Subject: Mobile robot for carrying wafer carriers

Hello,

We rent automation to chip plants. Several of them want a self-driving robot with an arm that moves 200 mm wafer carriers from tool to tool in an ISO class 5 cleanroom. We expect to take 80 a year. This is a premium product: reliability counts for more than price.

It should take at least four carriers per trip, covered while it drives. A carrier measures 204 × 234 mm, stands 210 mm high and weighs up to 10 kg full. It has a notched top flange 142 mm wide and 6 mm thick, and three locating sockets underneath on a 130 mm circle. Load ports stand 900 mm above the floor and use the SEMI E84 handshake. The carrier's centre can be 600 mm from the robot's side. The arm must be rated for 14 kg at its tool flange, gripper included. That flange must follow ISO 9409-1-50-4-M6, because some customers bring their own tools.

The robot must stay within 1.2 × 0.8 m, pass under 1.95 m with the arm folded, and turn on the spot in a 1.4 m aisle. Raised floors limit it to 320 kg empty, and their tiles can form 2 mm steps. It should drive at 0.8 m/s or more and work 8 hours on a charge. Site staff should be able to change the battery in ten minutes.

People work in the same aisles. The robot must see them on every side and stop, and it needs emergency stops within reach all round. If it dies in an aisle, staff must be able to push it away, and to free anyone caught by the arm.

Our units come back scraped and dented, from users who have had an hour's training. We want to replace damaged outer panels one at a time with hand tools.

Please send us a proposal.

Regards,
Fleet purchasing

# The design

**Where the arm stands**

The port sets the reach. With a body 640 mm wide, a carrier 600 mm from its side is 920 mm from the middle. I put the arm on a tower in the centre, with two bins at each end. Every nest then lies 348 mm from the arm's axis (312 along, 154 across). With the tower at one end, the far nests would be about 730 mm away, and the arm would work across the near bins to reach them. The central tower wins.

The links add up to 536 + 458 + 106 = 1,100 mm. A 36 mm riser puts the shoulder's axis 1,231 mm above the floor. Its 156 mm barrel then passes 25 mm over the shut lids at 1,128 mm, so a finger isn't trapped there. The nest pins end about 835 mm up, close to the port's height.

**Grip on the floor, and staying upright**

Omnidirectional wheels would let the robot move sideways, but they need at least three drives, and their rollers run rough over tile joints. Turning on the spot is enough, so I use two driven wheels on a 500 mm track and four castors. Rigidly mounted, the driven wheels would lose load whenever a castor stood on a tile edge. Each therefore sits on a sprung swing arm with 10 mm of travel each way.

The spring gives 345 N at 288 mm from the pivot, and the wheel is at 220 mm. With some 65 N of drive weight, about 515 N reaches the floor at each wheel. I size the drives for 336 kg: 280 kg empty and four carriers taken at 14 kg. A stop at 1 m/s² needs 336 N. The pivot is 55 mm up and 220 mm ahead, so at worst a quarter of that pull comes off the wheel load. The friction needed is 336/(1,030 − 84) = 0.36. A pair of 75 mm castors carrying 1,130 N needs about 385 N to climb 2 mm, and the tyres hold about 465 N at a friction of 0.5.

Tipping is the harder case. With 14 kg held out sideways I estimate 280 N m, plus about 100 N m from accelerating the tool at 2 m/s². At 280 kg the castors keep 1,850 N, and 1,850 × 0.243 m = 450 N m before the far ones lift. At my budget of 260 kg that falls to about 400, and to about 360 with the castors trailing inward. That is less than the load, so the prototype must be weighed before I release full acceleration. With the arm out sideways, the controller holds the tool's acceleration in every direction, lifting included, to 0.5 m/s², which makes 280 + 25 = 305 N m and slows transfers. A power loss is worse still: the shoulder's brake, acting 1.23 m up, can put about 650 N m on the castors. I therefore limit sideways swings of the tool to 0.25 m/s, and with the arm out sideways every move, so that the 0.6 s ramp of a stop brakes it at only 0.25/0.6 = 0.42 m/s². At a power loss the far castors still lift for an instant, by an estimated 0.2 mm at most. That must be tried with 14 kg on the arm before release.

**Torque along the arm**

A bought arm would save much development. I build the joints in three sizes so that they run on the battery's 48 V and each joint's insides can be exchanged singly. I haven't costed that choice.

Each joint has a frameless motor, a hollow strain wave reducer whose own bearing carries the output, a spring-applied brake, and encoders on both shafts. I count 65% efficiency.

- Shoulder: the payload takes 14 × 9.81 × 1.1 = 151 N m and the links an estimated 129, so 280. The motor gives 3.9 × 120 × 0.65 = 304, and the reducer is good for 281.
- Elbow: an estimated 124 N m, against 140 rated.
- Wrist: an estimated 25 N m, against 31 rated.

The brakes hold 396, 180 and 50 N m at these joints. The upper tube is 90 mm across and bored to 81 mm at its seats. There 280 N m gives about 11 MPa before the screw holes are counted, so strength isn't the limit.

The housings are sand-cast A356, machined at seats and necks. Milling these hollow T shapes from solid would waste most of the block, and 80 to 160 a year doesn't pay for dies. Each is cast round one core, with 5 to 7 mm blends where neck meets barrel. The link tubes are drawn aluminium, bored at both ends.

**Holding and covering a carrier**

The gripper takes the top flange. Its toes open to 154 mm for the 142 mm flange and close under it, and a V key enters the notch. A Tr8 × 2 screw drives both jaws. Its lead angle of about 5° locks it without power, which a plain air gripper wouldn't do. The flange has 12.5 mm of height between the pads and the tray that catches grease from screw and rail. At 70 N a finger, the 120 × 5 mm toe sees under 2 MPa (70 × 12/500).

Each bin has a motorised lid. A hub slips at 2.5 N m, so a hand can push the lid back. Sensors read the lid itself: the arm enters only an open bin, and the robot drives only with all four shut.

**Seeing all round**

Two 270° scanners stand at opposite corners and look out through a slot 290 to 346 mm above the floor. The slot's inner walls point at the scanners, so the two fields meet inside the skirt. A switch edge, ultrasonic sensors and floor cameras watch lower down. Stop buttons sit on both ends and both sides. A stop cuts lids and jaws at once, and ramps arm and wheels down before the contactors open.

**Sheet, frame and cables**

The base is welded from 8 mm plate and 40 mm tube. The walls and skirts are 1.5 mm sheet, laser-cut and bent, which suits 80 a year and makes single replacements easy. Lower screw holes are slots where covers must absorb weld tolerance. Air enters through the rear wall and is moved into the base by two filtered fans.

Power and bus run through the hollow joints. The jaws' supply comes from behind the stop relay. It runs outside over shoulder and elbow, with a service loop for each, then goes inside again at the fourth joint, because an outside loop can't follow the wrist's full turns.

Assembly goes upward: base, drives, electrical plate, frame, bins, arm, then covers. The battery goes in last from the rear, behind four door screws and two of its own.

**Check against the brief**

- Four covered carriers of the given size: met. Each shut bin has 295 mm between its side walls for the 234 mm width, and 243 mm under the lid's slope for 210 mm on pins that end 25 mm up. The three pins stand on the 130 mm circle. The arm's path into each bin is to be tested.
- Port reach of 920 mm from the centre: met, 1,100 mm. The path at a 900 mm port and the E84 exchange are to be tested.
- 14 kg at the flange, gripper included: not shown yet, even for a load that hangs straight below the flange. The shoulder has no real margin, with 280 N m against 281, and 129 of that is estimated. The links must be weighed, and if they are heavier, the shoulder needs a stronger reducer. A long tool held out level must be lighter. A 10 kg carrier leaves 4 kg for the gripper, and the one drawn needs under 2. The ISO flange is met: four M6 threads on a 50 mm circle, a 63 mm spigot and a 31.5 mm recess.
- Plan size: met, 1,078 × 718 mm over the stop buttons, within 1,200 × 800.
- Folded height: met, 1,231 + 536 cos 35° + 77 = 1,747 mm, over the last joint's cap, under the 1,950 allowed.
- Turning in 1.4 m: the swept circle of about 1.2 m fits. Turning fully laden takes an estimated 95 N m, and the tyres give up to 129 at a friction of 0.5. To be tested.
- 320 kg: not shown, with 260 budgeted and 280 as the heavy case. The weights of the drawn parts, screws and cables must still be added up.
- Speed: met, 120 rpm on 160 mm wheels is 1.0 m/s, where 0.8 is asked.
- 2 mm steps: calculated, to be tested.
- 8 hours: 48 V × 60 Ah allows 360 W on average. To be tested.
- Battery change in ten minutes: to be tested. At 33 kg it needs a trolley or two people.
- Seeing people: met all round at slot height, missed near the floor, where the scanners don't see low objects. From 1 m/s the robot stops in 0.5 m, too late for the 8 mm switch edge to spare someone lying down. Scanners and slot must look out below 200 mm, at the cost of room in the chassis corners. The slot then crosses the battery's way out, so its wall there must come off with the battery door. The scanners' places beside the castors, and how that wall is held, are still to be worked out.
- Emergency stops on every side: met, with four buttons, 752 mm up at the ends and 950 mm at the sides.
- Pushing a dead robot and freeing a person: two buttons lift the wheels' or the arm's brakes from a buffer battery. The forces needed to push the robot and to move the arm by hand are to be tested. The motors' windings are shorted meanwhile, which slows the arm but also drags on the wheels. If pushing is too hard, the wheels' windings must stay open. The buttons don't free the jaws, whose screw locks itself. The screw's free end therefore has a flush 3 mm hexagon socket, since a knob would strike the bins. A key held beside the buttons winds the jaws open by hand, in eight turns from a carrier's flange. Its bead sits tight behind a short, stiff holder, so the pull that frees the key is to be tested too.
- ISO class 5: to be tested.
- Panels replaced one at a time with hand tools: partly met. Walls and lids come off singly. So does the band over the slot: closed screw holes would hold it until the walls were off, so its holes are open at the top, and it drops out through the slot once the walls' lower screws are loosened. A skirt comes off only after the battery door, and a bin only once its screws are undone from inside the cabinet. For skirts and bins I ask the buyer: may another cover come off first?
- Reliability: not shown. The life of reducers and bearings must be worked out for the real duty, and the outside cable's loops need an endurance run.
- Price: not costed.

The outside cable also costs some wrist poses, which the controller avoids.

The lower scanners and slot aren't in the model below yet, and they hold up its release.

design.py (build123d, millimetres) builds the pieces and their assembly, and ends with product, the parts list, where each made piece names the folder of its shop programs. Its other words: bodies: what moves as one, the first standing still; joins: how the copies of a body hold; joints: a tree, each at 0 in the pose drawn; stops: copies that meet at the end of a range; couples: gears, screws, belts and cables; rolls: how it runs on the floor; springs: their two ends; cables: drawn only; order: each copy with the way it comes from, and how far; show: about six seconds of the product at work; along: threaded on before the wire is fixed; bends: pressed aside as the other moves; yearly: how many are made in a year; spec: the ratings, loads, sizes and flows of such a product; drives: what moves each axis; tools: tool points with their payload. Part 1 of 5:

FILE: design.py
"""Cleanroom mobile manipulator for wafer carriers: driving base, cabinet with four lidded bins, six-axis arm, gripper."""

import math
from functools import cache
from types import SimpleNamespace as Size

from build123d import *


# ---------------------------------------------------------------- base
SKIN = 1.5  # all walls, skirts and bins
PLATE = 8  # all steel plate
EDGE_ROUND = 0.3  # every laser-cut edge in metal is brushed to this radius on both faces, while the blank is flat; drawn square
SKIRT_X, SKIRT_Y, SKIRT_R = 495, 315, 45  # half length, half width, corner
SKIRT_Z = 35
CHASSIS_Z = 128  # underside of the chassis plate
SLOT_Z = 290  # floor of the scanning slot
ROOF_Z = 384  # underside of the base's top plate
CHASSIS_TOP, ROOF_TOP = CHASSIS_Z + PLATE, ROOF_Z + PLATE
RIM_Z = 346
BAND_T = 3
BAND = [(-228, 265), (-446, 136), (-470, -290), (224, -266)]  # recessed wall of the slot: both long faces aim at a scanner, so the two fields meet inside the skirt
TUBE, TUBE_WALL = 40, 2.5  # frame tube
RAIL_Y = 200
BASE_POST_X = 270
WELL = (480, 508)  # opening over the battery
POST_PLAY = 1.2  # in the slot's floor, for the tube's tolerance: each post lies against the two inner edges of its window
COVER_SLOT = 7.5  # for the covers' lower screws: it takes up the weldments' height
SEAM = 1  # half the gap between two covers
SCANNER = (-440, 260)
SCANNER_LIFT, SCANNER_HOLES = 70, [(10, 32), (10, -32)]
NOTCH_X, NOTCH_Y, NOTCH_Z = 365, 185, 203  # round each scanner
LAMP_Y, LAMP_Z, LAMP_SCREWS = 125, 195, 88
SONAR_Y, SONAR_Z, SONAR_D = 56, 173, 18
CHARGE_Y, CHARGE_SIZE = -100, (28, 172, 24)
REFLECTOR, REFLECTOR_Z = (54, 10, 0.5), 164  # over the charging contacts
SPLICE, SPLICE_Z, SPLICE_SCREWS = (36, 24, 3), 196, 16  # ties the two skirts together behind their front seam
PORT_X, PORT_Z, PORT_SIZE = 43, 239, (40, 44)
FLOOR_CAMERA = (24, 32, 22)
CASTOR_X, CASTOR_Y, CASTOR_PLATE, CASTOR_HOLES = 370, 243, (85, 100), (60, 80)  # they swivel 8 clear of the skirt
CASTOR_D, CASTOR_TRAIL, CASTOR_H = 75, 25, 108
CASTOR_CROWN = 50  # radius across the tread: it swivels lightly enough for the tyres to turn the laden robot on the spot
BATTERY, BATTERY_X, BATTERY_EAR = (530, 280, 118), 60, 4  # it slides out through a door in the rear, under the floor camera
BATTERY_RAIL, BATTERY_RAIL_HOLES, SLIDE = 20, (15, 265, 495), (690, 14, 2)
BATTERY_FRONT, BATTERY_RAIL_Y = BATTERY_X - BATTERY[0] / 2, BATTERY[1] / 2 + 1 + BATTERY_RAIL / 2
DOCK, DOCK_HOLES, DOCK_NOSE = (40, 150, 70), (0, 84), (13, 100, 30)  # the battery plugs itself in as it goes home
DOCK_SOCKETS = (1, 5)  # charging, plus, minus, CAN, charging
DIODES_Y, DIODES, DIODES_HOLES, DIODES_SOCKETS = -190, (80, 44, 36), (49, 0), (3, 1)  # they keep the charging ports that aren't in use dead
DOOR_OPENING, DOOR_LAP, DOOR_Z, DOOR_SCREWS, DOOR_LAMP_Y = 162, 18, (130, 264), (150, 245), 110
DUCT, WHEEL_CABLE = (135, 190), 8  # glands of the wheel motors' cables
HUB_AT, HUB, HUB_HOLES = (-385, -247), (28, 150, 24), (0, 84)  # sensor hubs, in the corners that have no scanner
LEAD_WAY, LEAD_WAY_SIZE = (-272, -247), (26, 40)  # for the leads of bumper and charging contacts
BUMPER_H, BUMPER_LEAD = 22, -30

# ---------------------------------------------------------------- wheel drives
WHEEL_D, WHEEL_W, TRACK = 160, 50, 500
AXLE_Z = WHEEL_D / 2
SWING_Y, SWING_T = 197.5, 25
PIVOT_X, STOP_X, SPRING_X = -220, -160, 68
PIVOT_UP = -25  # from the axle: a low pivot far ahead turns only a quarter of the tyre's pull into wheel load
SWING_RANGE = 2.6  # degrees each way, 10 mm at the wheel
PIN_D, PIN_GROOVE, BUSH_D = 16, 12, 18
STOP_HOLE = PIN_D + 2 * (STOP_X - PIVOT_X) * math.sin(math.radians(SWING_RANGE))
CHEEK_T, CHEEK_GAP, CHEEK_SCREWS = 12, 1.1, (PIVOT_X - 12, STOP_X)
CHEEK_Y = SWING_T / 2 + CHEEK_GAP  # inner faces
GEAR_D, GEAR_PILOT, GEAR_PCD, AXLE_D = 70, 44, 58, 20
SPRING_SEAT, CUP_T, CUP_PEG = -18, 4, 10
# 345 N from the spring put 515 N on each wheel. With four carriers aboard, 336 kg, a stop at 1 m/s2 asks a friction of 0.36; at 0.5 the tyres hold 129 N m in yaw.
# With 14 kg on the arm 1850 N stay on the castors: they lift at 450 N m sideways, at 400 if they trail inward, and at 640 lengthwise
SPRING = Size(outer=44, wire=4.5, coils=5.5, free=86, fitted=CHASSIS_Z - AXLE_Z - SPRING_SEAT - 2 * CUP_T)

# ---------------------------------------------------------------- cabinet
WALL_X, WALL_Y, WALL_R = 500, 320, 50
WALL_Z, LOW_WALL_Z, WALL_TOP = 380, 365, 812
DOOR_Y = -147  # seam of the front
RETURN, RETURN_Z = 15, (402, 794)  # the walls' upright edges are turned in
TOWER_X = 95
SHELF_Z, SHELF_T = 810, 10
TOWER_LAP = 6  # of the tower's sheets behind the shelves' edges: they end 4 over the frame's strips
DECK_Z, DECK_T = 1030, 20
RISER_T, RISER_BORE = 36, 130  # the shoulder passes 25 over the lids, the gap for a finger to ISO 13854
POST_X, TOWER_POST_X, PAD_X, PAD_HOLES = 400, 60, 290, 72
STRIP_HOLES = (130, 345)
DECK_BOLTS = (120, 300)
ARM_DUCT = 60
ANTENNA_Y, ANTENNA_D, ANTENNA_H, ANTENNA_STUD = 265, 60, 14, 30  # one at each end of the deck, so that the arm never shades both
HATCH_X, HATCH_Z = (-448, -118), (398, 777)
PULLS, PULL_SIZE = [(-426, 592), (-44, 610)], (10, 100)
STOP_Y, STOP_Z, TOWER_STOP_Z, RESET_Z = -225, 752, 950, 884
DISPLAY_Y, DISPLAY_Z, DISPLAY_SIZE = -25, 676, (62, 86)
LENS_Y, LENS_Z = -7, 756
HANDOFF_X, HANDOFF_Z, HANDOFF_SIZE = 147, 744, (28, 32)
ISOLATOR_X, ISOLATOR_Z, ISOLATOR_SIZE = 278, 660, (62, 68)
TRAY, TRAY_T = (940, 296), 8  # electrical plate
TRAY_SCREWS = [(x, y) for x in (-453, -280, 280, 453) for y in (-138, 138)]
TRAY_DUCT, ENTRY, ENTRY_HOLES = (-125, 0), (60, 130), (3, 3, 4, 4, 4, 5, 5, 5, 5, 8, 8, 8, 8)  # rubber entry for the cables from the base
ENTRY_SLIT, MAIN_CORE = 0.3, 8  # the tray's window squeezes the slits shut; one pole of 16 mm2
WELL_COVER = (256, 278)  # half length and outer edge: with the tray they leave the fans as the only way into the base
WELL_COVER_SCREWS = [(-248, 158), (-248, 270), (0, 270), (248, 270), (248, 158)]
RELEASE_Y, RELEASE_Z, RELEASE_D = (30, 90), 772, 16  # buttons in the rear wall that free the arm's and the wheels' brakes
FANS, FAN, FAN_HOLES = [(-40, 15), (50, 15)], 80, 71.5
LID_BOARD, LID_BOARD_AT, LID_BOARD_HOLES = (100, 130), (-213, 75), (90, 120)
FEED_SOCKETS = [(x, -56) for x in (-30, -16, 4, 26)]  # supply, stop relay, jaws, CAN
LID_SOCKETS = [[(x, y), (x, y + 18), (x - 5.5, y + 30), (x + 5.5, y + 30)] for x in (-36, 36) for y in (-34, 16)]  # of each bin: motor, carrier sensor, lid shut, lid open
UNITS = {  # on the electrical plate: places, size, half distances of the screws, rows of sockets
    "Arm controller": ([(285, 0)], (300, 250, 190), (159, 100), (1, 6)),
    "Computer": ([(-388, -35)], (124, 180, 85), (45, 99), (2, 5)),
    "Network switch": ([(-385, 112)], (90, 50, 100), (54, 0), (5, 2)),
    "Wheel driver": ([(-215, -72)], (90, 110, 55), (0, 64), (2, 4)),
    "Safety controller": ([(-125, -110)], (46, 66, 110), (32, 0), (3, 6)),
    "Converter": ([(-125, 110)], (46, 66, 110), (32, 0), (2, 5)),
    "Contactor": ([(-38, -105), (55, -105)], (48, 56, 60), (33, 0), (2, 2)),
    "Main fuse": ([(10, 115)], (84, 34, 36), (51, 0), (2, 1)),
    "Branch fuses": ([(10, 77)], (84, 30, 36), (51, 0), (6, 1)),
    "Brake release": ([(-293, 0)], (46, 110, 80), (0, 64), (1, 5)),
}
SOCKET_DEPTH = 4

# ---------------------------------------------------------------- bins: x as on the front pair, z from the shelf
BIN_Y, BIN_HALF, BIN_CORNER = 154, 149, 34
BIN_FRONT, BIN_BACK, BIN_LOW, BIN_EAVE = -478, -125, 116, 210
RIDGE = (-190, 288)  # the lid's upper seam
SLOPE = 30
SEAL, SEAL_FOAM, SEAL_LEGS = 6, (8, 7.2), 3.5  # the gap under the lid, which squeezes the foam by 28%
LID_LIP, LID_CREASE, LID_TOP, LID_BACK = (-480, 122), (-489, 202), 318, -205
LID_TUCK, LID_TUCK_ANGLE = 10, 45  # the lip is turned in round the hinge, so the gap to the tub's edge stays under 3 at every angle and takes no fingertip (ISO 13857)
LID_T, LID_RANGE = 2, 65
POST_END, POST_TOP, POST_SCREWS, POST_PLUGS = -405, 133, [(-422, 25), (-422, 105)], (70, 104)
HINGE_IN, HINGE_D = 16, 6  # from the lid's front and from its turned-in lip
YOKE_Y, YOKE_T, YOKE_X, YOKE_SCREWS, YOKE_EYE = 92, 3, (-452, -420), 60, 12.5
KNUCKLE_W, KNUCKLE_GAP, KNUCKLE_SCREWS = 14, 3, (35, 54)
SLIP_D, SLIP_COLLAR = 12, 5  # the hub between motor and lid
TAIL, STOP_ROD_D = (6, -24), 8  # where the idle knuckle's tail meets the rod
LID_MOTOR_D, LID_MOTOR_L, LID_MOTOR_PCD = 22, 78, 17
NEST_X, NEST, NEST_SCREWS, NEST_PINS = -312, (190, 196, 10), (166, 172), 65  # for a carrier of 204 x 234 x 210 with a notched top flange of 142 x 6
VANE_R, VANE_ANGLE, VANE_W = 38, -56, 8  # on the drive knuckle: it stands before one sensor when the lid is shut, and before the other when it is open
LID_SENSOR, LID_SENSOR_GAP = (8, 1, 30), 1  # thread, pitch and length
LID_LEAD_X, LID_LEAD_Y, GROMMET_D = sum(YOKE_X) / 2, 10, 12  # one grommet for the motor's lead and one for the sensors'

# ---------------------------------------------------------------- arm
J1, J2, J3, J4, J5, J6 = 4, 35, 125, 0, 90, 0
SHOULDER_Z, UPPER_ARM, FOREARM = 165, 536, 458
UPPER_Y, FORE_Y, WRIST, FLANGE = 182, 50, 106, 113
RIM_SLANT, BAND_SLANT = 18, 12  # the two faces of a cap's bright ring
RADIALS = 8  # screws round each neck
CAP_SCREWS, CAP_WALL, TAB_T, TAB_GAP, DRAFT = (60, 180, 300), 2.5, 3, 0.5, 0.6
GASKET_T, GASKET_SEAT = 1.5, 1  # foam in a rebate of each bright ring, whose lip stops on the rim
DOWEL_ANGLE = 360 / RADIALS  # clocks each link on its output flange, between two screws
BOARD_T = 1.6
# Bearing, brake, encoders and driver board behind each motor
BIG_REAR = Size(name="Big", journal=25, ring_seat=22, bearing=37, bearing_w=7, inner=28.8, shoulder=28, wave=(36.6, 31, 0.4), bore=20, tube=18, tube_bore=15, steady=(17, 23), guard=(12, 22),
                brake=86, brake_t=18, magnet=44, reader=58, pcd=74, bolt=4, bolt_l=25, board=96, spacer=5, notch=(34, 20), inlet=20, pad=(19, 31, 28), lead_r=37, lead_d=7, wires=(3, 7.2))
SLIM_REAR = Size(name="Slim", journal=17, ring_seat=15, bearing=26, bearing_w=5, inner=19.9, shoulder=19.4, wave=(25.6, 21.4, 0.3), bore=13, tube=12, tube_bore=8, steady=(10, 15), guard=(5.5, 12),
                 brake=56, brake_t=14, magnet=28, reader=37, pcd=48, bolt=3, bolt_l=20, board=66, spacer=4, notch=(23, 16), inlet=14, pad=(12, 20.5, 18), lead_r=25, lead_d=5, wires=(1.75, 5.4))
WAVE_ROOM, BRAKE_PILOT, STEADY_W = 1.5, 1.5, 4
MOTOR_RING, OUTPUT_RING = (-3, -1), (-6, -4)  # the encoder's magnets, from the brake's back; each is bonded against a shoulder of its shaft
CUP_ROOM, CUP_DEPTH, READER_GAP = 6.8, 9, 0.3
BRAKE_SCREWS, BOARD_SCREWS, CUP_SCREWS = 30, 60, 90  # three each, on one circle
# The arm's line in its two gauges: a core, its socket's peg and height, the hole for its grommet and its place in that, and size and place of the jaws' lead beside it
HEAVY = Size(name="Big", core=2.8, peg=9, rise=8, duct=14, aside=2, jaw_d=4, jaw_x=-3.2)
LIGHT = Size(name="Slim", core=1.6, peg=5, rise=4.5, duct=8, aside=-1.2, jaw_d=2.4, jaw_x=1.7)
JAW_CORE, JAW_CORE_RISE, JAW_CORE_R, JAW_CORE_ANGLE = 1.1, 6, 35, 45  # in the wrist that lead is loose cores; where they pass over each board and round its edge
MOTOR_LEAD, BRAKE_LEAD, ENCODER_LEAD, TUBE_LEAD = 120, 205, 235, 270  # where their sockets lie round the board
# A joint: z along its axis from the reducer's seat toward the output, x toward the neck. Reducer
LARGE = Size(name="Large", rear=BIG_REAR, barrel=156, room=144, front=83, rim=83, back=113, band=5, ring=5, ring_d=152, socket=140, grip=16, radial=5, floor=10,
             flange=147, flange_t=11, pcd=132, bolt=5, bolt_l=25, body=115, depth=32.5, out_z=25, in_z=-39.5, bore=36, hollow=44,
             out_d=97, out_pcd=72, out_l=16, in_d=54, in_pcd=45, in_bolt=4, in_l=35,
             stator=100, stack=25, coil=6, gap_d=75, rotor_bore=62, ledge=2.5, poles=28, slots=24, case=121, case_back=108, case_t=4, seat_l=14,
             dowel=(3, 10), board="Big", outer=HEAVY, inner=HEAVY, ratio=120, rated=281, peak=400, holds=3.3)
MEDIUM = Size(name="Medium", rear=BIG_REAR, barrel=122, room=112, front=66, rim=62, back=92, band=4, ring=5, ring_d=120, socket=110, grip=16, radial=5, floor=10,
              flange=115, flange_t=9, pcd=102, bolt=4, bolt_l=20, body=90, depth=27.5, out_z=21, in_z=-33.5, bore=29, hollow=35,
              out_d=76, out_pcd=57, out_l=16, in_d=42, in_pcd=35.5, in_bolt=3, in_l=35,
              stator=85, stack=23, coil=5.5, gap_d=63, rotor_bore=51, ledge=2.2, poles=20, slots=18, case=94.5, case_back=92, case_t=4, seat_l=12,
              dowel=(2, 6), board="Elbow", outer=HEAVY, inner=LIGHT, ratio=100, rated=140, peak=200, holds=1.8)
SMALL = Size(name="Small", rear=SLIM_REAR, barrel=92, room=81, front=47, rim=50, back=77, band=3, ring=3, ring_d=88, socket=78, grip=11, radial=3, floor=6.5,
             flange=84, flange_t=7, pcd=74, bolt=3, bolt_l=16, body=64, depth=28.5, out_z=20, in_z=-35.5, bore=19, hollow=24,
             out_d=54, out_pcd=40, out_l=12, in_d=32, in_pcd=25.5, in_bolt=3, in_l=20,
             stator=60, stack=10, coil=4.5, gap_d=43, rotor_bore=33, ledge=1.8, poles=20, slots=18, case=67.5, case_back=65, case_t=3, seat_l=10,
             dowel=(2, 6), board="Slim", outer=LIGHT, inner=LIGHT, ratio=100, rated=31, peak=54, holds=0.5)
TURRET_HOLDS = 1  # N m: J1 carries no weight, so its brake is sprung lightly enough for the tyres to hold the base against it
for size in (LARGE, MEDIUM, SMALL):
    size.neck_z = size.out_z - size.front
    size.lip_z = size.out_z - 1.5
    size.neck_d = size.ring_d - 2
    size.rotor_end = size.in_z - size.in_l + 4
    size.rotor_z = size.rotor_end + size.stack + 4
    size.case_floor = size.rotor_end - size.coil
    size.case_end = size.case_floor - size.rear.bearing_w - WAVE_ROOM
    size.brake_end = size.case_end - size.rear.brake_t
    size.board_z = size.brake_end - CUP_DEPTH - size.rear.spacer
UPPER_TUBE = Size(outer=90, bore=80, seat=81, grip=30, radial=4, length=251)
FORE_TUBE = Size(outer=70, bore=62, seat=63, grip=25, radial=3, length=283)
# Necks: diameter at the barrel's axis, length, and the joint or tube that they take
BASE_NECK = Size(root=LARGE.neck_d, length=UPPER_Y - LARGE.front - LARGE.ring, joint=LARGE, tube=None)
SHOULDER_NECK = Size(root=150, length=205, joint=None, tube=UPPER_TUBE)
ELBOW_NECK = Size(root=116, length=UPPER_ARM - UPPER_TUBE.length - SHOULDER_NECK.length, joint=None, tube=UPPER_TUBE)
FORE_NECK = Size(root=86, length=70, joint=None, tube=FORE_TUBE)
WRIST_NECK = Size(root=SMALL.neck_d, length=WRIST - SMALL.front - SMALL.ring, joint=SMALL, tube=None)
FLARE, FLARE_BLEND = 160, 400  # the longest that a neck tapers, and the radius in which it runs out
ELBOW_RISE = UPPER_Y - FORE_Y - MEDIUM.front - MEDIUM.ring
ELBOW_REACH = FOREARM - FORE_TUBE.length - FORE_NECK.length
ELBOW_WALL, ELBOW_WAIST, ELBOW_ROOT = 6, 52, 88  # the waist is where its dome begins
FOOT_H = SHOULDER_Z - LARGE.front - LARGE.ring
FOOT_D, FOOT_T, FOOT_PCD, FOOT_DOWELS = 204, 16, 180, 82
FOOT_SLOT = (8, 6.05, 13)  # length, width and depth: one dowel places the foot, and the other only clocks it in this slot
GUIDE = [(-88, 42, 20), (-180, -28, 24), (-232, 18, 11)]  # cable guide: circles beside and below the shoulder's centre
GUIDE_W, GUIDE_SCREWS, EYE_D = 26, (160, 200), 21
RATING_PLATE, RATING_ANGLE, RATING_UP = (100, 35, 0.5), 160, 3  # on the first joint's barrel: where it begins, and its middle over the shoulder's centre
STRAPS = (436, 250)  # along the upper arm and the forearm
DRESS_D = 6
DRESS_ANGLE, DRESS_Z, SOCKET_TAIL, PLUG_L = 140, LARGE.neck_z - 5, 8, 40  # its socket in the first joint's barrel, behind the guide
ELBOW_LOOP = 225  # how far the outside cable's service loop hangs under the forearm's strap
# Where the jaws' lead enters the fourth joint's barrel and leaves the end module: place, thread and length of the tail, hexagon, spot face, the plug's thread and its end
WRIST_INLET = Size(angle=90, z=SMALL.neck_z - 8, thread=12, pitch=1, tail=4.5, across=14, collar=4, seat=20, sunk=2, mate=12, plug=32)
TOOL_SOCKET = Size(angle=90, z=-28, thread=10, pitch=0.75, tail=8, across=12, collar=3, seat=18, sunk=1, mate=8, plug=32)
INLET_TIP, INLET_GRIP, COUPLER_ARM = 13, 8, (31, 0, 24)  # the end of the inlet's thread, how far its angled coupler is screwed on
TOOL_GRIP, TOOL_LEAD_D = 6.5, 4.5  # how far the tool plug is screwed in, and its lead to the jaws' motor

# ---------------------------------------------------------------- hand: z from the flange's face toward the work, x toward the camera
END_L = FLANGE - SMALL.front - SMALL.ring
TOOL_PCD, TOOL_SPIGOT, TOOL_RECESS = 50, 63, 31.5  # ISO 9409-1-50-4-M6
LIGHT_RING = (82, -13, -6.5)
LED_GROOVE, LED_LEAD = (78, -12.25, 4.15), (-10.7, 30)  # diameter, z and width; z and slope of its lead's hole
CAMERA_X, CAMERA_SCREWS, CAMERA_LEAD = 85, (-44, -26), -35
# The camera's back is screwed to an aluminium bracket, and that to the end module, both with thermal paste: 2.4 K/W to the room, 19 K at 8 W
BRACKET_W, BRACKET_Z, BRACKET_FOOT = 36, (-50, -14), 61
BRACKET_T, BRACKET_END, CAMERA_HOLES, CAMERA_PLUG, SHELL_SEAT = 8, 110, 11, 12, 115
CAMERA_ROWS = [(-63, 34, 44, 15), (-59, 50, 60, 21), (-50, 60, 70, 24), (-20, 62, 72, 24), (10, 58, 67, 23), (36, 52, 58, 21)]  # z, along x, along y, corner
POST_L, BEAM_T, BEAM_W, BEAM_END = 16, 8, 54, 104
RAIL_Z, RAIL_L, RAIL_SCREWS = POST_L + BEAM_T, 175, (-75, -25, 25, 75)
CARRIAGE_Y, CARRIAGE_L, CARRIAGE_H, CARRIAGE_HOLES, CARRIAGE_THREAD = 45, 34.7, 13, (20, 15), 3.5  # miniature profile rail, size 12
JAW_W, JAW_WEB, JAW_TOE, JAW_END, HEEL_T = 70, (75, 85), 63, RAIL_Z + 44, 7
LEAD_Z, NUT_FLAT, NUT_FLANGE, LEAD, JOURNAL_D = RAIL_Z + 31, 12, 5, 2, 6
JAW_KEY, KEY_LIFT = 3, 7  # hexagon that winds the jaws open by hand, and how far its holder keeps it off the rear wall
STEPPER, STEPPER_L, STEPPER_HOLES, MOUNT_T, MOUNT_W = 42.3, 56, 31, 8, 44  # NEMA 17
PRONG, PRONG_Z, LEG = 14, LEAD_Z + 8, 26  # the nut's fork, and the legs that pass outside the drip tray
DRIP_Z, DRIP_SCREW_Z = (LEAD_Z - 2, LEAD_Z + 11), LEAD_Z + 2.5
# The carrier's flange finds 12.5 between drip tray and pads; pads 90 apart keep it upright to 0.5 g
FINGER_W, FINGER_END, TOE_T, TOE_BEVEL, KEY, PAD_AT, JAW_PAD = 120, JAW_END + 17, 5, 2.5, 8, 45, (26, 8, 1.5)
EYE, EYE_HOLES = (11, 26, 18), 9  # the sensor that sees the carrier's flange


# ================================================================ features that many pieces share
UP, DOWN = (Align.CENTER, Align.CENTER, Align.MIN), (Align.CENTER, Align.CENTER, Align.MAX)
PITCH = {2: 0.4, 3: 0.5, 4: 0.7, 5: 0.8, 6: 1, 8: 1.25, 10: 1.5, 12: 1, 16: 1.5}
CLEAR = {2: 2.4, 3: 3.4, 4: 4.5, 5: 5.5, 6: 6.6, 8: 9, 10: 11}
CLINCH = {3: (4.2, 6.3, 1.5), 4: (5.4, 7.9, 2)}  # self-clinching nuts: hole, body, height
PLUG_HOLE = 8
SINK = 0.3  # a countersunk head lies so far under the surface
HOLES = []  # every drilled hole of the pieces built, for the drilling programs
HALF_TURN = [Location(), Rot(0, 0, 180)]


def sin(degrees):
    return math.sin(math.radians(degrees))


def cos(degrees):
    return math.cos(math.radians(degrees))


def tan(degrees):
    return math.tan(math.radians(degrees))


def facing(point, way, x=None):
    """A place whose z points that way."""
    return Location(Plane(tuple(point), x_dir=x, z_dir=way))


def circle_of(d, count, z=0, way=1, start=0):
    return [facing((d / 2 * cos(start + 360 * k / count), d / 2 * sin(start + 360 * k / count), z), (0, 0, way)) for k in range(count)]


def grid_of(size, z=0, way=1, centre=(0, 0)):
    corners = sorted({(a * size[0] / 2, b * size[1] / 2) for a in (-1, 1) for b in (-1, 1)})
    return [facing((centre[0] + x, centre[1] + y, z), (0, 0, way)) for x, y in corners]


def radial(d, z, angles=None):
    """Places on a cylinder about z that look outward."""
    angles = angles or [360 * (k + 0.5) / RADIALS for k in range(RADIALS)]
    return [facing((d / 2 * cos(a), d / 2 * sin(a), z), (cos(a), sin(a), 0)) for a in angles]


def pierce(places, d, depth):
    """Round openings that are cut, cast or printed with the piece."""
    with Locations(*[p * Pos(0, 0, 1) for p in places]):
        Cylinder(d / 2, depth + 1, align=DOWN, mode=Mode.SUBTRACT)


def window(places, size, depth, corner=2):
    for place in places:
        with BuildSketch(Plane(place).offset(1)) as opening:
            RectangleRounded(*size, corner)
        extrude(opening.sketch, -depth - 1, mode=Mode.SUBTRACT)


def slotted(places, d, length, depth):
    """Upright slots."""
    for place in places:
        with BuildSketch(Plane(place).offset(1)) as slot:
            SlotOverall(length, d, rotation=90)
        extrude(slot.sketch, -depth - 1, mode=Mode.SUBTRACT)


def drilled(places, d, depth, kind="drill", through=True, pitch=0):
    pierce(places, d, depth)
    HOLES.extend(Size(place=p, kind=kind, d=d, depth=depth, through=through, pitch=pitch) for p in places)


def reamed(places, d, depth, through=True):
    drilled(places, d, depth, "ream", through)


def tapped(places, d, depth, through=True, pitch=None):
    pitch = pitch or PITCH[d]
    drilled(places, d, depth, "tap", through, pitch)
    if not through:
        pierce(places, d - pitch, depth + 3 * pitch)


def connector_seat(place, port, wall):
    """A thread through a round wall, with a spot face for the connector's sealing ring at that place."""
    pierce([place * Pos(0, 0, port.sunk)], port.seat, port.sunk)
    tapped([place], port.thread, wall, pitch=port.pitch)


def clinched(places, d, depth):
    """For a self-clinching nut on the far face."""
    drilled(places, CLINCH[d][0], depth)


def countersunk(places, d, depth):
    """For an ISO 10642 screw of that size."""
    drilled(places, CLEAR[d], depth, "countersink")
    top = 1.12 * d + SINK
    with Locations(*[p * Pos(0, 0, 1) for p in places]):
        Cone(CLEAR[d] / 2, top + 1, top + 1 - CLEAR[d] / 2, align=DOWN, mode=Mode.SUBTRACT)
    for hole in HOLES[-len(places):]:
        hole.top = 2 * top


def broken(profile):
    """The corners of a turned section; a third number is that corner's chamfer."""
    points = []
    for before, corner, after in zip(profile[-1:] + profile[:-1], profile, profile[1:] + profile[:1]):
        if len(corner) == 2:
            points.append(corner)
            continue
        for other in (before, after):
            share = corner[2] / math.dist(corner[:2], other[:2])
            points.append(tuple(a + (b - a) * share for a, b in zip(corner[:2], other[:2])))
    return points


def turned(profile, at=Location(), mode=Mode.ADD):
    """Revolves a section of (radius, z) about the z of that place."""
    with BuildSketch(Plane(at * Plane.XZ.location)) as section:
        Polygon(*broken(profile), align=None)
    revolve(section.sketch, Axis(at.position, Plane(at).z_dir), mode=mode)


def make_turned(profile):
    with BuildPart() as piece:
        turned(profile)
    return piece.part


def ring(outer, inner, low, high, edge=0):
    corner = (edge,) if edge else ()
    return [(inner / 2, low, *corner), (outer / 2, low, *corner), (outer / 2, high, *corner), (inner / 2, high, *corner)]


def prism(points, plane, amount, corners=0, mode=Mode.ADD):
    with BuildSketch(plane) as outline:
        Polygon(*points, align=None)
        if corners:
            fillet(outline.vertices(), corners)
    extrude(outline.sketch, amount, dir=plane.z_dir, mode=mode)


def block(x, y, z, corner=0, mode=Mode.ADD):
    prism([(x[0], y[0]), (x[1], y[0]), (x[1], y[1]), (x[0], y[1])], Plane.XY.offset(z[0]), z[1] - z[0], corner, mode)


def drafted(at, size, depth):
    """A moulded blade that grows from its tip, at that place, down to its root."""
    grown = 2 * depth * tan(DRAFT)
    with BuildSketch(Plane(at)) as tip:
        Rectangle(*size)
    with BuildSketch(Plane(at).offset(-depth)) as root:
        Rectangle(size[0] + grown, size[1] + grown)
    loft([tip.sketch, root.sketch])


def both(half):
    return (-half, half)


def bent(path, radii, thickness, plane, amount):
    """Sheet bent along a path, which is its outer face; the metal lies to the left, and the radii are the outer ones."""
    points = [Vector(*p) for p in path]
    lefts = [Vector(0, 0, 1).cross(b - a).normalized() for a, b in zip(points, points[1:])]
    with BuildSketch(plane) as section:
        with BuildLine():
            ends = []
            for inset in (0, thickness):
                start = last = points[0] + lefts[0] * inset
                for corner, radius, a, b in zip(points[1:], radii, lefts, lefts[1:]):
                    middle = (a + b).normalized()
                    centre = corner + middle * (radius / middle.dot(a))
                    Line(last, centre - a * (radius - inset))
                    last = centre - b * (radius - inset)
                    ThreePointArc(centre - a * (radius - inset), centre - middle * (radius - inset), last)
                ends.append((start, points[-1] + lefts[-1] * inset))
                Line(last, ends[-1][1])
            for a, b in zip(*ends):
                Line(a, b)
        make_face()
    extrude(section.sketch, amount, dir=plane.z_dir)


def folded(faces, bends, inside, thickness=SKIN):
    """Sheet folded to convex outer faces. bends: the pairs of faces that hang together; other edges that meet are open seams."""
    faces = [[Vector(*p) for p in face] for face in faces]
    normals = [(f[1] - f[0]).cross(f[2] - f[1]).normalized() for f in faces]
    normals = [n if n.dot(Vector(*inside) - f[0]) > 0 else -n for n, f in zip(normals, faces)]
    radius, flats, lines = 2 * thickness, [], {}
    for i, face in enumerate(faces):
        flat, centre = face, sum(face, Vector()) / len(face)
        for a, b in zip(face, face[1:] + face[:1]):
            for k, other in enumerate(faces):
                if k != i and a in other and b in other:
                    half = tan(normals[i].get_angle(normals[k]) / 2)
                    joined = (i, k) in bends or (k, i) in bends
                    inward = normals[i].cross(b - a).normalized()
                    inward *= math.copysign(1, inward.dot(centre - a))
                    origin = a + inward * (radius * half if joined else thickness * half + 0.25)
                    flat = clipped(flat, origin, inward)
                    lines[i, k] = origin, inward
        if i == 0 and len(bends) > 1:  # reliefs where two bends meet
            flat = [b + (end - b).normalized() * thickness for a, b, c in zip(flat[-1:] + flat, flat, flat[1:] + flat[:1]) for end in (a, c)]
        flats.append(flat)
    for flat, normal in zip(flats, normals):
        extrude(Face(Wire.make_polygon(flat)), thickness, dir=normal)
    for i, k in bends:
        along = normals[i].cross(normals[k]).normalized()
        spans = [sorted(p.dot(along) for p in flats[m] if abs((p - lines[m, n][0]).dot(lines[m, n][1])) < 1e-6) for m, n in ((i, k), (k, i))]
        low, high = max(s[0] for s in spans), min(s[-1] for s in spans)
        a, b = [lines[i, k][0] + along * (s - lines[i, k][0].dot(along)) for s in (low, high)]
        edge = Face(Wire.make_polygon([a, b, b + normals[i] * thickness, a + normals[i] * thickness]))
        revolve(edge, Axis(a + normals[i] * radius, along), normals[i].get_angle(normals[k]))


def clipped(polygon, origin, inward):
    kept = []
    for a, b in zip(polygon, polygon[1:] + polygon[:1]):
        u, v = (a - origin).dot(inward), (b - origin).dot(inward)
        kept += [a] * (u >= 0) + ([a + (b - a) * (u / (u - v))] if u * v < 0 else [])
    return kept


# ================================================================ standard parts
def make_cap_screw(d, length):  # ISO 4762
    head = {2: 3.8, 3: 5.5, 4: 7, 5: 8.5, 6: 10, 8: 13, 10: 16}[d]
    with BuildPart() as screw:
        turned([(0, -length), (d / 2, -length, 0.1 * d), (d / 2, 0), (head / 2, 0), (head / 2, d, 0.1 * d), (0, d)])
        key_socket(0.8 * d, d, 0.55 * d)
    return screw.part


def make_button_screw(d, length):  # ISO 7380
    with BuildPart() as screw:
        turned([(0, -length), (d / 2, -length, 0.1 * d), (d / 2, 0), (0.95 * d, 0), (0.95 * d, 0.08 * d), (0.75 * d, 0.36 * d), (0.4 * d, 0.55 * d), (0, 0.55 * d)])
        key_socket(0.62 * d, 0.55 * d, 0.33 * d)
    return screw.part


def make_sunk_screw(d, length):  # ISO 10642
    with BuildPart() as screw:
        turned([(0, -length), (d / 2, -length, 0.1 * d), (d / 2, -0.62 * d), (1.12 * d, 0), (0, 0)])
        key_socket(0.62 * d, 0, 0.38 * d)
    return screw.part


def make_set_screw(d, length):  # ISO 4026
    with BuildPart() as screw:
        turned([(0, -length), (d / 2, -length, 0.12 * d), (d / 2, 0), (0, 0)])
        key_socket(0.5 * d, 0, 0.5 * d)
    return screw.part


def key_socket(across, top, depth):
    with BuildSketch(Plane.XY.offset(top)) as socket:
        RegularPolygon(across / 2, 6, major_radius=False)
    extrude(socket.sketch, -depth, mode=Mode.SUBTRACT)


def make_clinch_nut(d):
    hole, body, height = CLINCH[d]
    return make_turned([(d / 2, -0.9), (hole / 2, -0.9), (hole / 2, 0), (body / 2, 0), (body / 2, height), (d / 2, height)])


def make_dowel(d, length):  # ISO 2338
    return make_turned([(0, 0), (d / 2, 0, 0.1 * d), (d / 2, length, 0.1 * d), (0, length)])


def make_bush(bore, outer, length, flange):
    """Flanged plain bush; its flange is 1 thick and stands on z = 0."""
    return make_turned([(bore / 2, -length), (outer / 2, -length, 0.3), (outer / 2, 0), (flange / 2, 0), (flange / 2, 1), (bore / 2, 1)])


def make_ring(outer, inner, low, high, edge=0):
    return make_turned(ring(outer, inner, low, high, edge))


def make_thin_nut(d, across, height):  # ISO 4035
    r = across / 2
    with BuildPart() as nut:
        with BuildSketch():
            RegularPolygon(r, 6, major_radius=False)
        extrude(amount=height)
        turned([(d / 2, 0), (r, 0), (1.17 * r, 0.2 * height), (1.17 * r, 0.8 * height), (r, height), (d / 2, height)], mode=Mode.INTERSECT)
    return nut.part


def make_hole_plug():
    """Four fingers wedge behind the panel."""
    r = PLUG_HOLE / 2 - 0.05
    with BuildPart() as plug:
        turned([(0, 0), (r - 1, 0), (r - 1, -8), (r - 0.5, -8), (r + 0.33, -3.1), (r, -0.4), (r, 0), (5.5, 0), (5.5, 1.2), (2.5, 1.5), (0, 1.5)])
        with Locations((0, 0, -0.8)), PolarLocations(r, 4):
            Box(4, 1.3, 8, align=DOWN, mode=Mode.SUBTRACT)
    return plug.part


def make_wave_washer(outer, inner, thickness):
    """Three waves, drawn 0.2 taller than it sits."""
    wave = (WAVE_ROOM + 0.2 - thickness) / 2
    edges = [Edge.make_spline([(d / 2 * cos(a), d / 2 * sin(a), wave + wave * cos(3 * a)) for a in range(0, 360, 10)], periodic=True) for d in (inner, outer)]
    with BuildPart() as washer:
        extrude(Face.make_surface_from_curves(*edges), thickness, dir=(0, 0, 1))
    return washer.part


# ================================================================ the joints' insides
def flange_holes(j, z):
    return circle_of(j.pcd, 12, z, start=15)


def output_holes(j, z):
    return circle_of(j.out_pcd, 12, z)


def input_holes(j, z):
    return circle_of(j.in_pcd, 6, z, -1)


def stack_holes(rear, start, z, way=-1):
    return circle_of(rear.pcd, 3, z, way, start)


def lead_way(rear, z):
    """Where the motor's leads pass to the board."""
    return circle_of(2 * rear.lead_r, 1, z, -1, MOTOR_LEAD)


def make_reducer(j):
    with BuildPart() as reducer:
        turned([(j.hollow / 2 + 0.45, -j.depth), (j.body / 2, -j.depth, 0.8), (j.body / 2, 0), (j.flange / 2, 0), (j.flange / 2, j.flange_t), (j.body / 2, j.flange_t),
                (j.body / 2, j.out_z - 3, 0.8), (j.out_d / 2 + 0.45, j.out_z - 3), (j.out_d / 2 + 0.45, 2), (j.hollow / 2 + 0.45, 2)])
        pierce(flange_holes(j, j.flange_t), j.bolt + 0.5, j.flange_t)
    return reducer.part


def make_reducer_output(j):
    with BuildPart() as output:
        turned(ring(j.out_d, j.hollow + 0.9, 2.3, j.out_z, 0.3))
        pierce(output_holes(j, j.out_z), j.bolt, 2.2 * j.bolt)
    return output.part


def make_wave_generator(j):
    with BuildPart() as shaft:
        turned([(j.bore / 2, j.in_z), (j.in_d / 2, j.in_z, 0.4), (j.in_d / 2, -j.depth - 0.4), (j.hollow / 2, -j.depth - 0.4), (j.hollow / 2, j.out_z + 1, 0.5), (j.bore / 2, j.out_z + 1)])
        pierce(input_holes(j, j.in_z), j.in_bolt, 4.5)
    return shaft.part


def make_stator(j):
    low, high = j.rotor_end + 2, j.rotor_z - 2
    outer, inner = j.stator / 2 - j.ledge, j.gap_d / 2 + 1.3
    with BuildPart() as stator:
        turned([(j.gap_d / 2, low), (inner, low), (inner, low - j.coil, 1.3), (outer, low - j.coil, 1.3), (outer, low), (j.stator / 2, low), (j.stator / 2, high),
                (outer, high), (outer, high + j.coil, 1.3), (inner, high + j.coil, 1.3), (inner, high), (j.gap_d / 2, high)])
        with Locations((0, 0, low)), PolarLocations(j.gap_d / 2, j.slots):
            Box(2, 1.2, j.stack, align=UP, mode=Mode.SUBTRACT)  # slot mouths
    return stator.part


def make_rotor(j):
    with BuildPart() as rotor:
        turned(ring(j.gap_d - 1.2, j.rotor_bore, j.rotor_end, j.rotor_z))
        with Locations((0, 0, j.rotor_end)), PolarLocations(j.gap_d / 2 - 0.6, j.poles):
            Box(4, 0.5, j.stack + 4, align=UP, mode=Mode.SUBTRACT)  # between the magnets
    return rotor.part


def rotor_shaft_profile(j):
    rear, end, seat = j.rear, j.brake_end + MOTOR_RING[0], j.rotor_bore / 2 - 0.015
    journal, step = rear.journal / 2 + 0.005, j.brake_end + MOTOR_RING[1]
    return [(rear.bore / 2, end, 0.3), (rear.ring_seat / 2, end, 0.3), (rear.ring_seat / 2, step), (journal, step, 0.3), (journal, j.case_floor), (rear.shoulder / 2, j.case_floor), (rear.shoulder / 2, j.rotor_end),
            (seat, j.rotor_end, 0.3), (seat, j.rotor_z), (j.rotor_bore / 2 + 2, j.rotor_z), (j.rotor_bore / 2 + 2, j.in_z + 2, 0.3),
            (j.in_d / 2 + 0.015, j.in_z + 2, 0.3), (j.in_d / 2 + 0.015, j.in_z), (rear.bore / 2, j.in_z, 0.3)]


def shaft_flat(rear):
    """Distance from the axis to the flat that drives the brake's disc."""
    return rear.journal / 2 - 0.6


def make_rotor_shaft(j):
    with BuildPart() as shaft:
        turned(rotor_shaft_profile(j))
        block((shaft_flat(j.rear), j.rear.journal), both(j.rear.journal), (j.brake_end - 4, j.case_end), mode=Mode.SUBTRACT)
        drilled(input_holes(j, j.rotor_end), CLEAR[j.in_bolt], j.in_z - j.rotor_end)
    return shaft.part


def motor_case_profile(j):
    """The rear bearing's outer ring slides in a through bore, and a rim centres the brake."""
    rear, pilot, ledge, end = j.rear, -j.case_t - j.seat_l - 1, j.stator / 2 - j.ledge + 1, j.case_end - BRAKE_PILOT
    seat, recess = rear.bearing / 2 + 0.01, rear.brake / 2 + 0.02
    return [(seat, j.case_end, 0.3), (recess, j.case_end), (recess, end, 0.4), (j.case_back / 2, end, 0.8), (j.case_back / 2, -j.depth - 5), (j.case / 2 - 0.5, -j.depth - 4), (j.case / 2 - 0.5, pilot - 1),
            (j.case / 2, pilot), (j.case / 2, -j.case_t), (j.flange / 2, -j.case_t, 0.5), (j.flange / 2, 0, 0.3), (j.body / 2 + 0.02, 0, 0.5), (j.body / 2 + 0.02, -j.depth - 1),
            (j.stator / 2 + 0.03, -j.depth - 1, 0.5), (j.stator / 2 + 0.03, j.rotor_end + 2), (ledge, j.rotor_end + 2), (ledge, j.case_floor), (seat, j.case_floor, 0.5)]


def make_motor_case(j):
    with BuildPart() as case:
        turned(motor_case_profile(j))
        drilled(flange_holes(j, 0), CLEAR[j.bolt], j.case_t)
        tapped(stack_holes(j.rear, BRAKE_SCREWS, j.case_end), j.rear.bolt, j.case_floor - j.case_end)
        drilled(lead_way(j.rear, j.case_end), j.rear.lead_d, j.case_floor - j.case_end)
    return case.part


def ball_row(rear, play, mode):
    """The balls as one bead on the outer ring, which runs in the inner ring's groove."""
    ball = rear.bearing_w / 4
    with Locations((0, 0, rear.bearing_w / 2)):
        Torus(rear.inner / 2 + 0.7 * ball, ball + play, mode=mode)


def make_bearing_inner(rear):
    with BuildPart() as race:
        turned(ring(rear.inner, rear.journal, 0, rear.bearing_w, 0.3))
        ball_row(rear, 0.05, Mode.SUBTRACT)
    return race.part


def make_bearing_outer(rear):
    with BuildPart() as race:
        turned(ring(rear.bearing, rear.inner + 0.2, 0, rear.bearing_w, 0.3))
        ball_row(rear, 0, Mode.ADD)
    return race.part


def make_brake(j):
    """Plate, armature and coil of a thin spring-applied brake; z = 0 is its seat, and its plate backs the wave washer."""
    rear = j.rear
    eye, hub, slot = rear.journal / 2 + 1.5, rear.journal / 2 + 3.5, rear.pcd / 2 - 4.5
    with BuildPart() as brake:
        turned([(eye, 0), (rear.brake / 2, 0, 0.5), (rear.brake / 2, -rear.brake_t, 0.5), (hub, -rear.brake_t), (hub, -5.2), (slot, -5.2), (slot, -1.8), (eye, -1.8)])
        pierce(stack_holes(rear, BRAKE_SCREWS, -rear.brake_t), CLEAR[rear.bolt], rear.brake_t)
        pierce(stack_holes(rear, CUP_SCREWS, -rear.brake_t), 3, 7)
        pierce(lead_way(rear, -rear.brake_t), rear.lead_d + 2, rear.brake_t)
    return brake.part


def make_brake_disc(j):
    rear = j.rear
    hub, rim, bore = rear.journal / 2 + 3, rear.pcd / 2 - 5, rear.journal / 2 + 0.025
    with BuildPart() as disc:
        turned([(bore, -2), (rim, -2), (rim, -5), (hub, -5), (hub, -11), (bore, -11)])
        block((shaft_flat(rear) + 0.03, bore + 0.5), both(4), (-11, -2))
    return disc.part


def encoder_cup_profile(rear):
    """Centred on the brake, whose back is z = 0, it carries the reader, the cable tube's bearing and the board, and takes the board's heat."""
    skirt, reader, seat, floor = rear.brake / 2 + 0.02, rear.reader / 2 + 0.02, rear.steady[1] / 2 - 0.005, -CUP_ROOM - STEADY_W
    outer, boss, eye = rear.brake / 2 + 1.5, rear.steady[1] / 2 + 2.5, rear.steady[1] / 2 - 0.8
    return [(eye, floor - 1), (boss, floor - 1, 0.3), (boss, -CUP_DEPTH), (outer, -CUP_DEPTH, 0.4), (outer, BRAKE_PILOT, 0.3), (skirt, BRAKE_PILOT, 0.4), (skirt, 0),
            (reader, 0, 0.3), (reader, -CUP_ROOM), (seat, -CUP_ROOM, 0.3), (seat, floor), (eye, floor)]


def make_encoder_cup(rear):
    with BuildPart() as cup:
        turned(encoder_cup_profile(rear))
        drilled(stack_holes(rear, BRAKE_SCREWS, -CUP_DEPTH), 1.5 * rear.bolt + 2, CUP_DEPTH)  # round the heads of the brake's screws
        countersunk(stack_holes(rear, CUP_SCREWS, -CUP_DEPTH), 3, CUP_DEPTH)
        tapped(stack_holes(rear, BOARD_SCREWS, -CUP_DEPTH), 3, CUP_DEPTH)
        drilled(lead_way(rear, -CUP_DEPTH), rear.lead_d, CUP_DEPTH)
        drilled(radial(rear.brake + 3, -CUP_ROOM / 2, [ENCODER_LEAD]), 3, (rear.brake - rear.reader) / 2 + 1.7)
    return cup.part


def make_encoder(rear):
    """Reader for both magnet rings."""
    return make_ring(rear.reader, rear.magnet + 0.8, -CUP_ROOM, -READER_GAP, 0.3)


def make_motor_magnet(rear):
    return make_ring(rear.magnet, rear.ring_seat + 0.04, *MOTOR_RING)


def make_output_magnet(rear):
    return make_ring(rear.magnet, rear.steady[0] + 0.02, *OUTPUT_RING)


def make_steady_inner(rear):
    return make_ring(sum(rear.steady) / 2 - 0.1, rear.steady[0], -CUP_ROOM - STEADY_W, -CUP_ROOM, 0.15)


def make_steady_outer(rear):
    return make_ring(rear.steady[1], sum(rear.steady) / 2 + 0.1, -CUP_ROOM - STEADY_W, -CUP_ROOM, 0.15)


def make_gap_pad(rear):
    """Under the bridge's transistors, drawn free."""
    near, far, length = rear.pad
    with BuildPart() as pad:
        block((near, far), both(length / 2), (-CUP_DEPTH - rear.spacer - 0.5, -CUP_DEPTH))
    return pad.part


def plug_pegs(j):
    """Of the socket at the notch and of the one that faces the shaft."""
    return [Pos(j.rear.notch[0] - j.outer.peg, 0, BOARD_T), Rot(0, 0, -TUBE_LEAD) * Pos(j.rear.inlet + j.inner.peg, 0, BOARD_T)]


def make_driver_board(j):
    rear = j.rear
    with BuildPart() as board:
        turned(ring(rear.board, j.inner.duct, 0, BOARD_T))
        block((rear.notch[0], rear.board), both(rear.notch[1] / 2), (0, BOARD_T), 2, Mode.SUBTRACT)  # way of the cable to the neck
        pierce(stack_holes(rear, BOARD_SCREWS, BOARD_T, 1), 3.2, BOARD_T)
        pierce(plug_pegs(j), 3, BOARD_T)
        pierce([Rot(0, 0, -MOTOR_LEAD) * Pos(rear.lead_r, k * rear.wires[1], BOARD_T) for k in (-1, 0, 1)], rear.wires[0], BOARD_T)  # the motor's leads
    return board.part

def make_line_grommet(line):
    """In the board's middle it grips the cores, so that their twist ends here and not at the crimps."""
    r, top, bundle = line.duct / 2, BOARD_T + 1.5, 1.1 * line.core
    with BuildPart() as grommet:
        turned([(0, -1.5), (r - 0.5, -1.5), (r + 0.8, -0.4), (r + 0.8, 0), (r + 0.1, 0), (r + 0.1, BOARD_T), (r + 2, BOARD_T), (r + 2, top, 0.4), (0, top)])
        turned([(0, -2), (bundle, -2), (bundle, 0), (bundle + 1.5, top), (0, top)], Pos(line.aside, 0), Mode.SUBTRACT)
        pierce([Pos(line.jaw_x, 0, top)], line.jaw_d, top + 2)
    return grommet.part


def cable_tube_profile(j):
    """Pressed into the output flange up to its shoulder; the rear journal carries the output's magnet and runs in the cup's bearing."""
    rear, low, high = j.rear, j.brake_end - CUP_ROOM - STEADY_W, j.out_z + j.floor
    bore, r, back, front = rear.tube_bore / 2, rear.tube / 2, rear.steady[0] / 2 - 0.01, rear.steady[0] / 2 + 0.015
    return [(bore, low), (back, low, 0.3), (back, j.brake_end + OUTPUT_RING[1]), (r, j.brake_end + OUTPUT_RING[1]), (r, j.out_z + 1.8), (front, j.out_z + 1.8), (front, high, 0.3), (bore, high)]


def make_cable_tube(j):
    return make_turned(cable_tube_profile(j))


def make_tube_bush(rear):
    """Guards the cores at the tube's front end."""
    length, flange = rear.guard
    return make_bush(rear.tube_bore - 2, rear.tube_bore, length - 1, flange)


def make_output_seal(j):
    """V-ring on the reducer's body; its lip runs on the output flange. It is drawn free: 2% under size, and 0.8 taller than it sits."""
    r, top = 0.98 * j.body / 2, j.out_z + 0.2
    return make_turned([(r, top - 8), (r + 5, top - 8), (r + 5, top - 4.4), (r + 3, top - 3.6), (r + 6, top - 0.8), (r + 6, top), (r + 4.5, top), (r, top - 3.4)])


def output_flange_profile(j):
    """Its collar centres it on the reducer, its rim is the bright ring between two links, and its spigot carries the next one."""
    z, top, spigot, tube, pilot = j.out_z, j.out_z + j.ring + j.grip - 0.5, j.socket / 2 - 0.025, j.rear.steady[0] / 2, j.out_d / 2 + 0.02
    return [(tube, z + 1.8, 0.3), (j.hollow / 2 + 1, z + 1.8), (j.hollow / 2 + 1, z), (pilot, z), (pilot, z - 2.5, 0.5), (j.out_d / 2 + 3, z - 2.5, 0.3), (j.out_d / 2 + 3, z - 0.6),
            (j.ring_d / 2, z - 0.6, 0.4), (j.ring_d / 2, z + j.ring, 0.4), (spigot, z + j.ring), (spigot, top, 0.8), (spigot - 8, top, 0.4), (spigot - 8, z + j.floor), (tube, z + j.floor)]


def link_dowel(j, z, angle=0, way=1):
    """In the middle of a socket's rim."""
    return circle_of((j.socket + j.neck_d) / 2, 1, z, way, angle)


def dowel_hole(j, places):
    reamed(places, j.dowel[0] + 0.03, j.dowel[1] / 2 + 1, through=False)


def make_output_flange(j):
    with BuildPart() as flange:
        turned(output_flange_profile(j))
        drilled(output_holes(j, j.out_z + j.floor), CLEAR[j.bolt], j.floor)
        tapped(radial(j.socket - 0.05, j.out_z + j.ring + j.grip / 2), j.radial, 8.1)
        reamed(link_dowel(j, j.out_z - 0.6, DOWEL_ANGLE, -1), j.dowel[0], j.ring + 0.6)
    return flange.part


# ================================================================ housings, links and caps
def neck_place(j):
    """z runs out along the neck."""
    return facing((0, 0, j.neck_z), (1, 0, 0), (0, 0, 1))


def slanted(j, angle, shift=0):
    """A plane at the cap's end; its z points to the rear."""
    return Plane((j.barrel / 2, 0, j.neck_z - j.rim - shift), x_dir=(cos(angle), 0, -sin(angle)), z_dir=(-sin(angle), 0, -cos(angle)))


def neck_end(neck):
    return neck.joint.neck_d if neck.joint else neck.tube.outer + 2


def neck_bore(neck):
    """As it is cast."""
    return neck.joint.socket - 4 if neck.joint else neck.tube.seat - 15


def neck_tip(neck):
    return neck.length + (neck.tube.grip if neck.tube else 0)


def neck_screws(neck):
    """About the neck's own z: through a socket's wall, or through the tube into a spigot."""
    if neck.joint:
        return radial(neck.joint.neck_d, neck.length - neck.joint.grip / 2)
    return radial(neck.tube.outer, neck.length + neck.tube.grip / 2)


def housing_skin(j, neck):
    """Barrel and neck, blended, and longer than they end."""
    end = neck_end(neck) / 2
    with BuildPart() as skin:
        turned([(0, j.neck_z - j.rim - 20), (j.barrel / 2, j.neck_z - j.rim - 20), (j.barrel / 2, j.lip_z + 20), (0, j.lip_z + 20)], Rot(0, 0, 180))
        flare = [(end, min(neck.length, FLARE))] if neck.tube else []
        turned([(0, 0), (neck.root / 2, 0), *flare, (end, neck_tip(neck) + 20), (0, neck_tip(neck) + 20)], neck_place(j))
        fillet([e for e in skin.edges() if e.geom_type == GeomType.BSPLINE], 5 if j is SMALL else 7)
        if neck.length > FLARE:
            fillet(skin.edges().filter_by(GeomType.CIRCLE).filter_by(lambda e: abs(e.arc_center.X - FLARE) < 0.01), FLARE_BLEND)
    return skin.part


def housing_room(j, neck, past=1):
    """What the core leaves hollow; the barrel's wall stays whole round the reducer's seat."""
    seat, under, bore = -j.case_t + 2, -j.case_t - j.seat_l, neck_bore(neck) / 2
    r, hole, wall = j.room / 2, j.case / 2 - 2, (j.barrel - j.room) / 2
    low, high = j.neck_z - j.rim - past, j.lip_z + past
    with BuildPart() as room:
        waist = [(neck_end(neck) / 2 - wall + 1, z) for z in (FLARE - 4, neck.length - 14) if z <= neck.length - 14]
        flare = [(neck.root / 2 - wall, 0), *waist, (bore, neck.length - 4)] if neck.tube else [(bore, 0)]
        turned([(0, 0), *flare, (bore, neck_tip(neck) + past), (0, neck_tip(neck) + past)], neck_place(j))
        turned([(0, under - 3), (j.barrel / 2 - 1.2, under - 3), (j.barrel / 2 - 1.2, high), (0, high)], Rot(0, 0, 180), Mode.SUBTRACT)
        turned([(0, low), (r, low), (r, under, 1.8), (hole, under), (hole, seat), (r, seat + 1, 1.8), (r, high), (0, high)], Rot(0, 0, 180))
    return room.part


def cap_screws(j):
    """Through the barrel's wall into the cap's three tabs."""
    return [radial(j.barrel, j.neck_z - j.rim + j.barrel / 2 * (1 - cos(a)) * tan(RIM_SLANT) + 7, [a])[0] for a in CAP_SCREWS]


def socket(j, face, at=Location()):
    """The bore that takes a joint's output flange, down from the face."""
    r = j.socket / 2
    turned([(0, face - j.grip), (r, face - j.grip), (r, face - 0.5), (r + 0.5, face), (j.barrel, face), (j.barrel, face + 40), (0, face + 40)], at, Mode.SUBTRACT)


def spigot(tube, shoulder, at):
    """The end that takes a link's tube."""
    r, tip = tube.seat / 2 - 0.03, shoulder + tube.grip
    turned([(r, shoulder), (tube.outer / 2 + 3, shoulder), (tube.outer / 2 + 3, tip + 40), (0, tip + 40), (0, tip), (r - 0.8, tip), (r, tip - 0.8)], at, Mode.SUBTRACT)
    tapped([at * p for p in radial(2 * r, shoulder + tube.grip / 2)], tube.radial, 7.6)


def guide_screws(d):
    return radial(d, LARGE.neck_z + GUIDE[0][1] - 12, GUIDE_SCREWS)


def dress_socket():
    return radial(LARGE.barrel, DRESS_Z, [DRESS_ANGLE])[0]


def wrist_inlet():
    """Under the fourth joint's barrel; x runs toward the elbow."""
    return Rot(0, 0, WRIST_INLET.angle) * facing((SMALL.barrel / 2 - WRIST_INLET.sunk, 0, WRIST_INLET.z), (1, 0, 0), (0, -1, 0))


def make_housing(j, neck):
    skin, room, at = housing_skin(j, neck), housing_room(j, neck), neck_place(j)
    lip, pilot = j.flange / 2 + 0.3, j.case / 2 + 0.03
    with BuildPart() as housing:
        add(skin)
        split(bisect_by=slanted(j, RIM_SLANT), keep=Keep.BOTTOM)
        add(room, mode=Mode.SUBTRACT)
        turned([(0, -j.case_t - j.seat_l), (pilot, -j.case_t - j.seat_l), (pilot, -j.case_t), (lip, -j.case_t), (lip, j.lip_z - 0.4), (lip + 0.4, j.lip_z),
                (j.barrel, j.lip_z), (j.barrel, j.lip_z + 40), (0, j.lip_z + 40)], mode=Mode.SUBTRACT)
        tapped(flange_holes(j, -j.case_t), j.bolt, j.seat_l)
        if neck.joint:
            socket(neck.joint, neck.length, at)
            countersunk([at * p for p in neck_screws(neck)], neck.joint.radial, (neck.joint.neck_d - neck.joint.socket) / 2 + 0.3)
            dowel_hole(neck.joint, [at * p for p in link_dowel(neck.joint, neck.length)])
        else:
            spigot(neck.tube, neck.length, at)
        countersunk(cap_screws(j), 3, (j.barrel - j.room) / 2 + 0.2)
        if neck is BASE_NECK:
            tapped(guide_screws(j.barrel), 4, (j.barrel - j.room) / 2 + 0.2)
            tapped([dress_socket()], 16, (j.barrel - j.room) / 2 + 0.6)
        if neck is FORE_NECK:
            connector_seat(wrist_inlet(), WRIST_INLET, (j.barrel - j.room) / 2)
    return housing.part


def make_base_housing():
    return make_housing(LARGE, BASE_NECK)


def make_shoulder_housing():
    return make_housing(LARGE, SHOULDER_NECK)


def make_elbow_housing():
    return make_housing(MEDIUM, ELBOW_NECK)


def make_forearm_housing():
    return make_housing(SMALL, FORE_NECK)


def make_wrist_housing():
    return make_housing(SMALL, WRIST_NECK)


def rim_plane(j):
    """The housing's slanted rim, about the joint's axis."""
    plane = slanted(j, RIM_SLANT)
    return Plane(plane.origin - plane.x_dir * (j.barrel / 2 / cos(RIM_SLANT)), plane.x_dir, plane.z_dir)


def make_cap_ring(j):
    r = j.barrel / 2 - 1
    with BuildPart() as band:
        turned(ring(j.barrel + 0.6, j.room + 0.4, j.neck_z - j.back, j.neck_z))
        split(bisect_by=slanted(j, RIM_SLANT), keep=Keep.TOP)
        split(bisect_by=slanted(j, BAND_SLANT, j.band), keep=Keep.BOTTOM)
        with BuildSketch(rim_plane(j)) as rebate:
            Ellipse(r / cos(RIM_SLANT), r)
        extrude(rebate.sketch, GASKET_SEAT, both=True, mode=Mode.SUBTRACT)
    return band.part


def make_cap_gasket(j):
    """Drawn free; the cap squeezes it by a third."""
    outer, inner = j.barrel / 2 - 1.3, j.room / 2 + 0.8
    with BuildPart() as gasket:
        with BuildSketch():
            Ellipse(outer / cos(RIM_SLANT), outer)
            Ellipse(inner / cos(RIM_SLANT), inner, mode=Mode.SUBTRACT)
        extrude(amount=GASKET_T)
    return gasket.part


def cap_dome(j, wall):
    """The cap's outside, or with a wall its inside, longer than it ends."""
    r, top, corner = j.barrel / 2 - wall, j.neck_z - j.back + wall, 0.15 * j.barrel + 1 - wall
    with BuildPart() as dome:
        with BuildSketch(Plane.XZ) as section:
            Polygon((0, top), (r - (j.back - j.rim + 10) * tan(DRAFT), top), (r + (j.rim - 10) * tan(DRAFT), j.neck_z), (0, j.neck_z), align=None)
            fillet(section.vertices().group_by(Axis.Y)[0].sort_by(Axis.X)[-1], corner)
        revolve(axis=Axis.Z)
    return dome.part


def cap_parting(j):
    return slanted(j, BAND_SLANT, j.band)


def cap_tabs(j):
    """Three blades from the crown to the screws, each tied to the wall by a rib."""
    top, outline = j.neck_z - j.back, cap_dome(j, CAP_WALL / 2)
    with BuildPart() as ribs:
        for angle in CAP_SCREWS:
            drafted(Rot(0, 0, angle) * Pos(j.room / 2 + 2, 0, j.neck_z - j.rim / 3), (8, 0.9), j.back - j.rim / 3)
        split(bisect_by=cap_parting(j).offset(1), keep=Keep.TOP)
    with BuildPart() as tabs:
        for angle, screw in zip(CAP_SCREWS, cap_screws(j)):
            drafted(Rot(0, 0, angle) * Pos(j.room / 2 - TAB_GAP - TAB_T / 2, 0, screw.position.Z + 5), (TAB_T, 10), screw.position.Z + 5 - top)
        add(ribs.part)
        add(outline, mode=Mode.INTERSECT)
    return tabs.part


def tab_holes(j):
    return [p * Pos(0, 0, (j.room - j.barrel) / 2 - TAB_GAP + 0.05) for p in cap_screws(j)]


def make_cap(j):
    outside, inside, tabs = cap_dome(j, 0), cap_dome(j, CAP_WALL), cap_tabs(j)
    with BuildPart() as cap:
        add(outside)
        add(inside, mode=Mode.SUBTRACT)
        split(bisect_by=cap_parting(j), keep=Keep.TOP)
        add(tabs)
        turned(crown_groove(j), mode=Mode.SUBTRACT)
        drilled(tab_holes(j), 4, TAB_T + 0.3)
    return cap.part


def crown_groove(j):
    return ring(0.6 * j.barrel, 0.6 * j.barrel - 3, j.neck_z - j.back - 1, j.neck_z - j.back + 0.5)
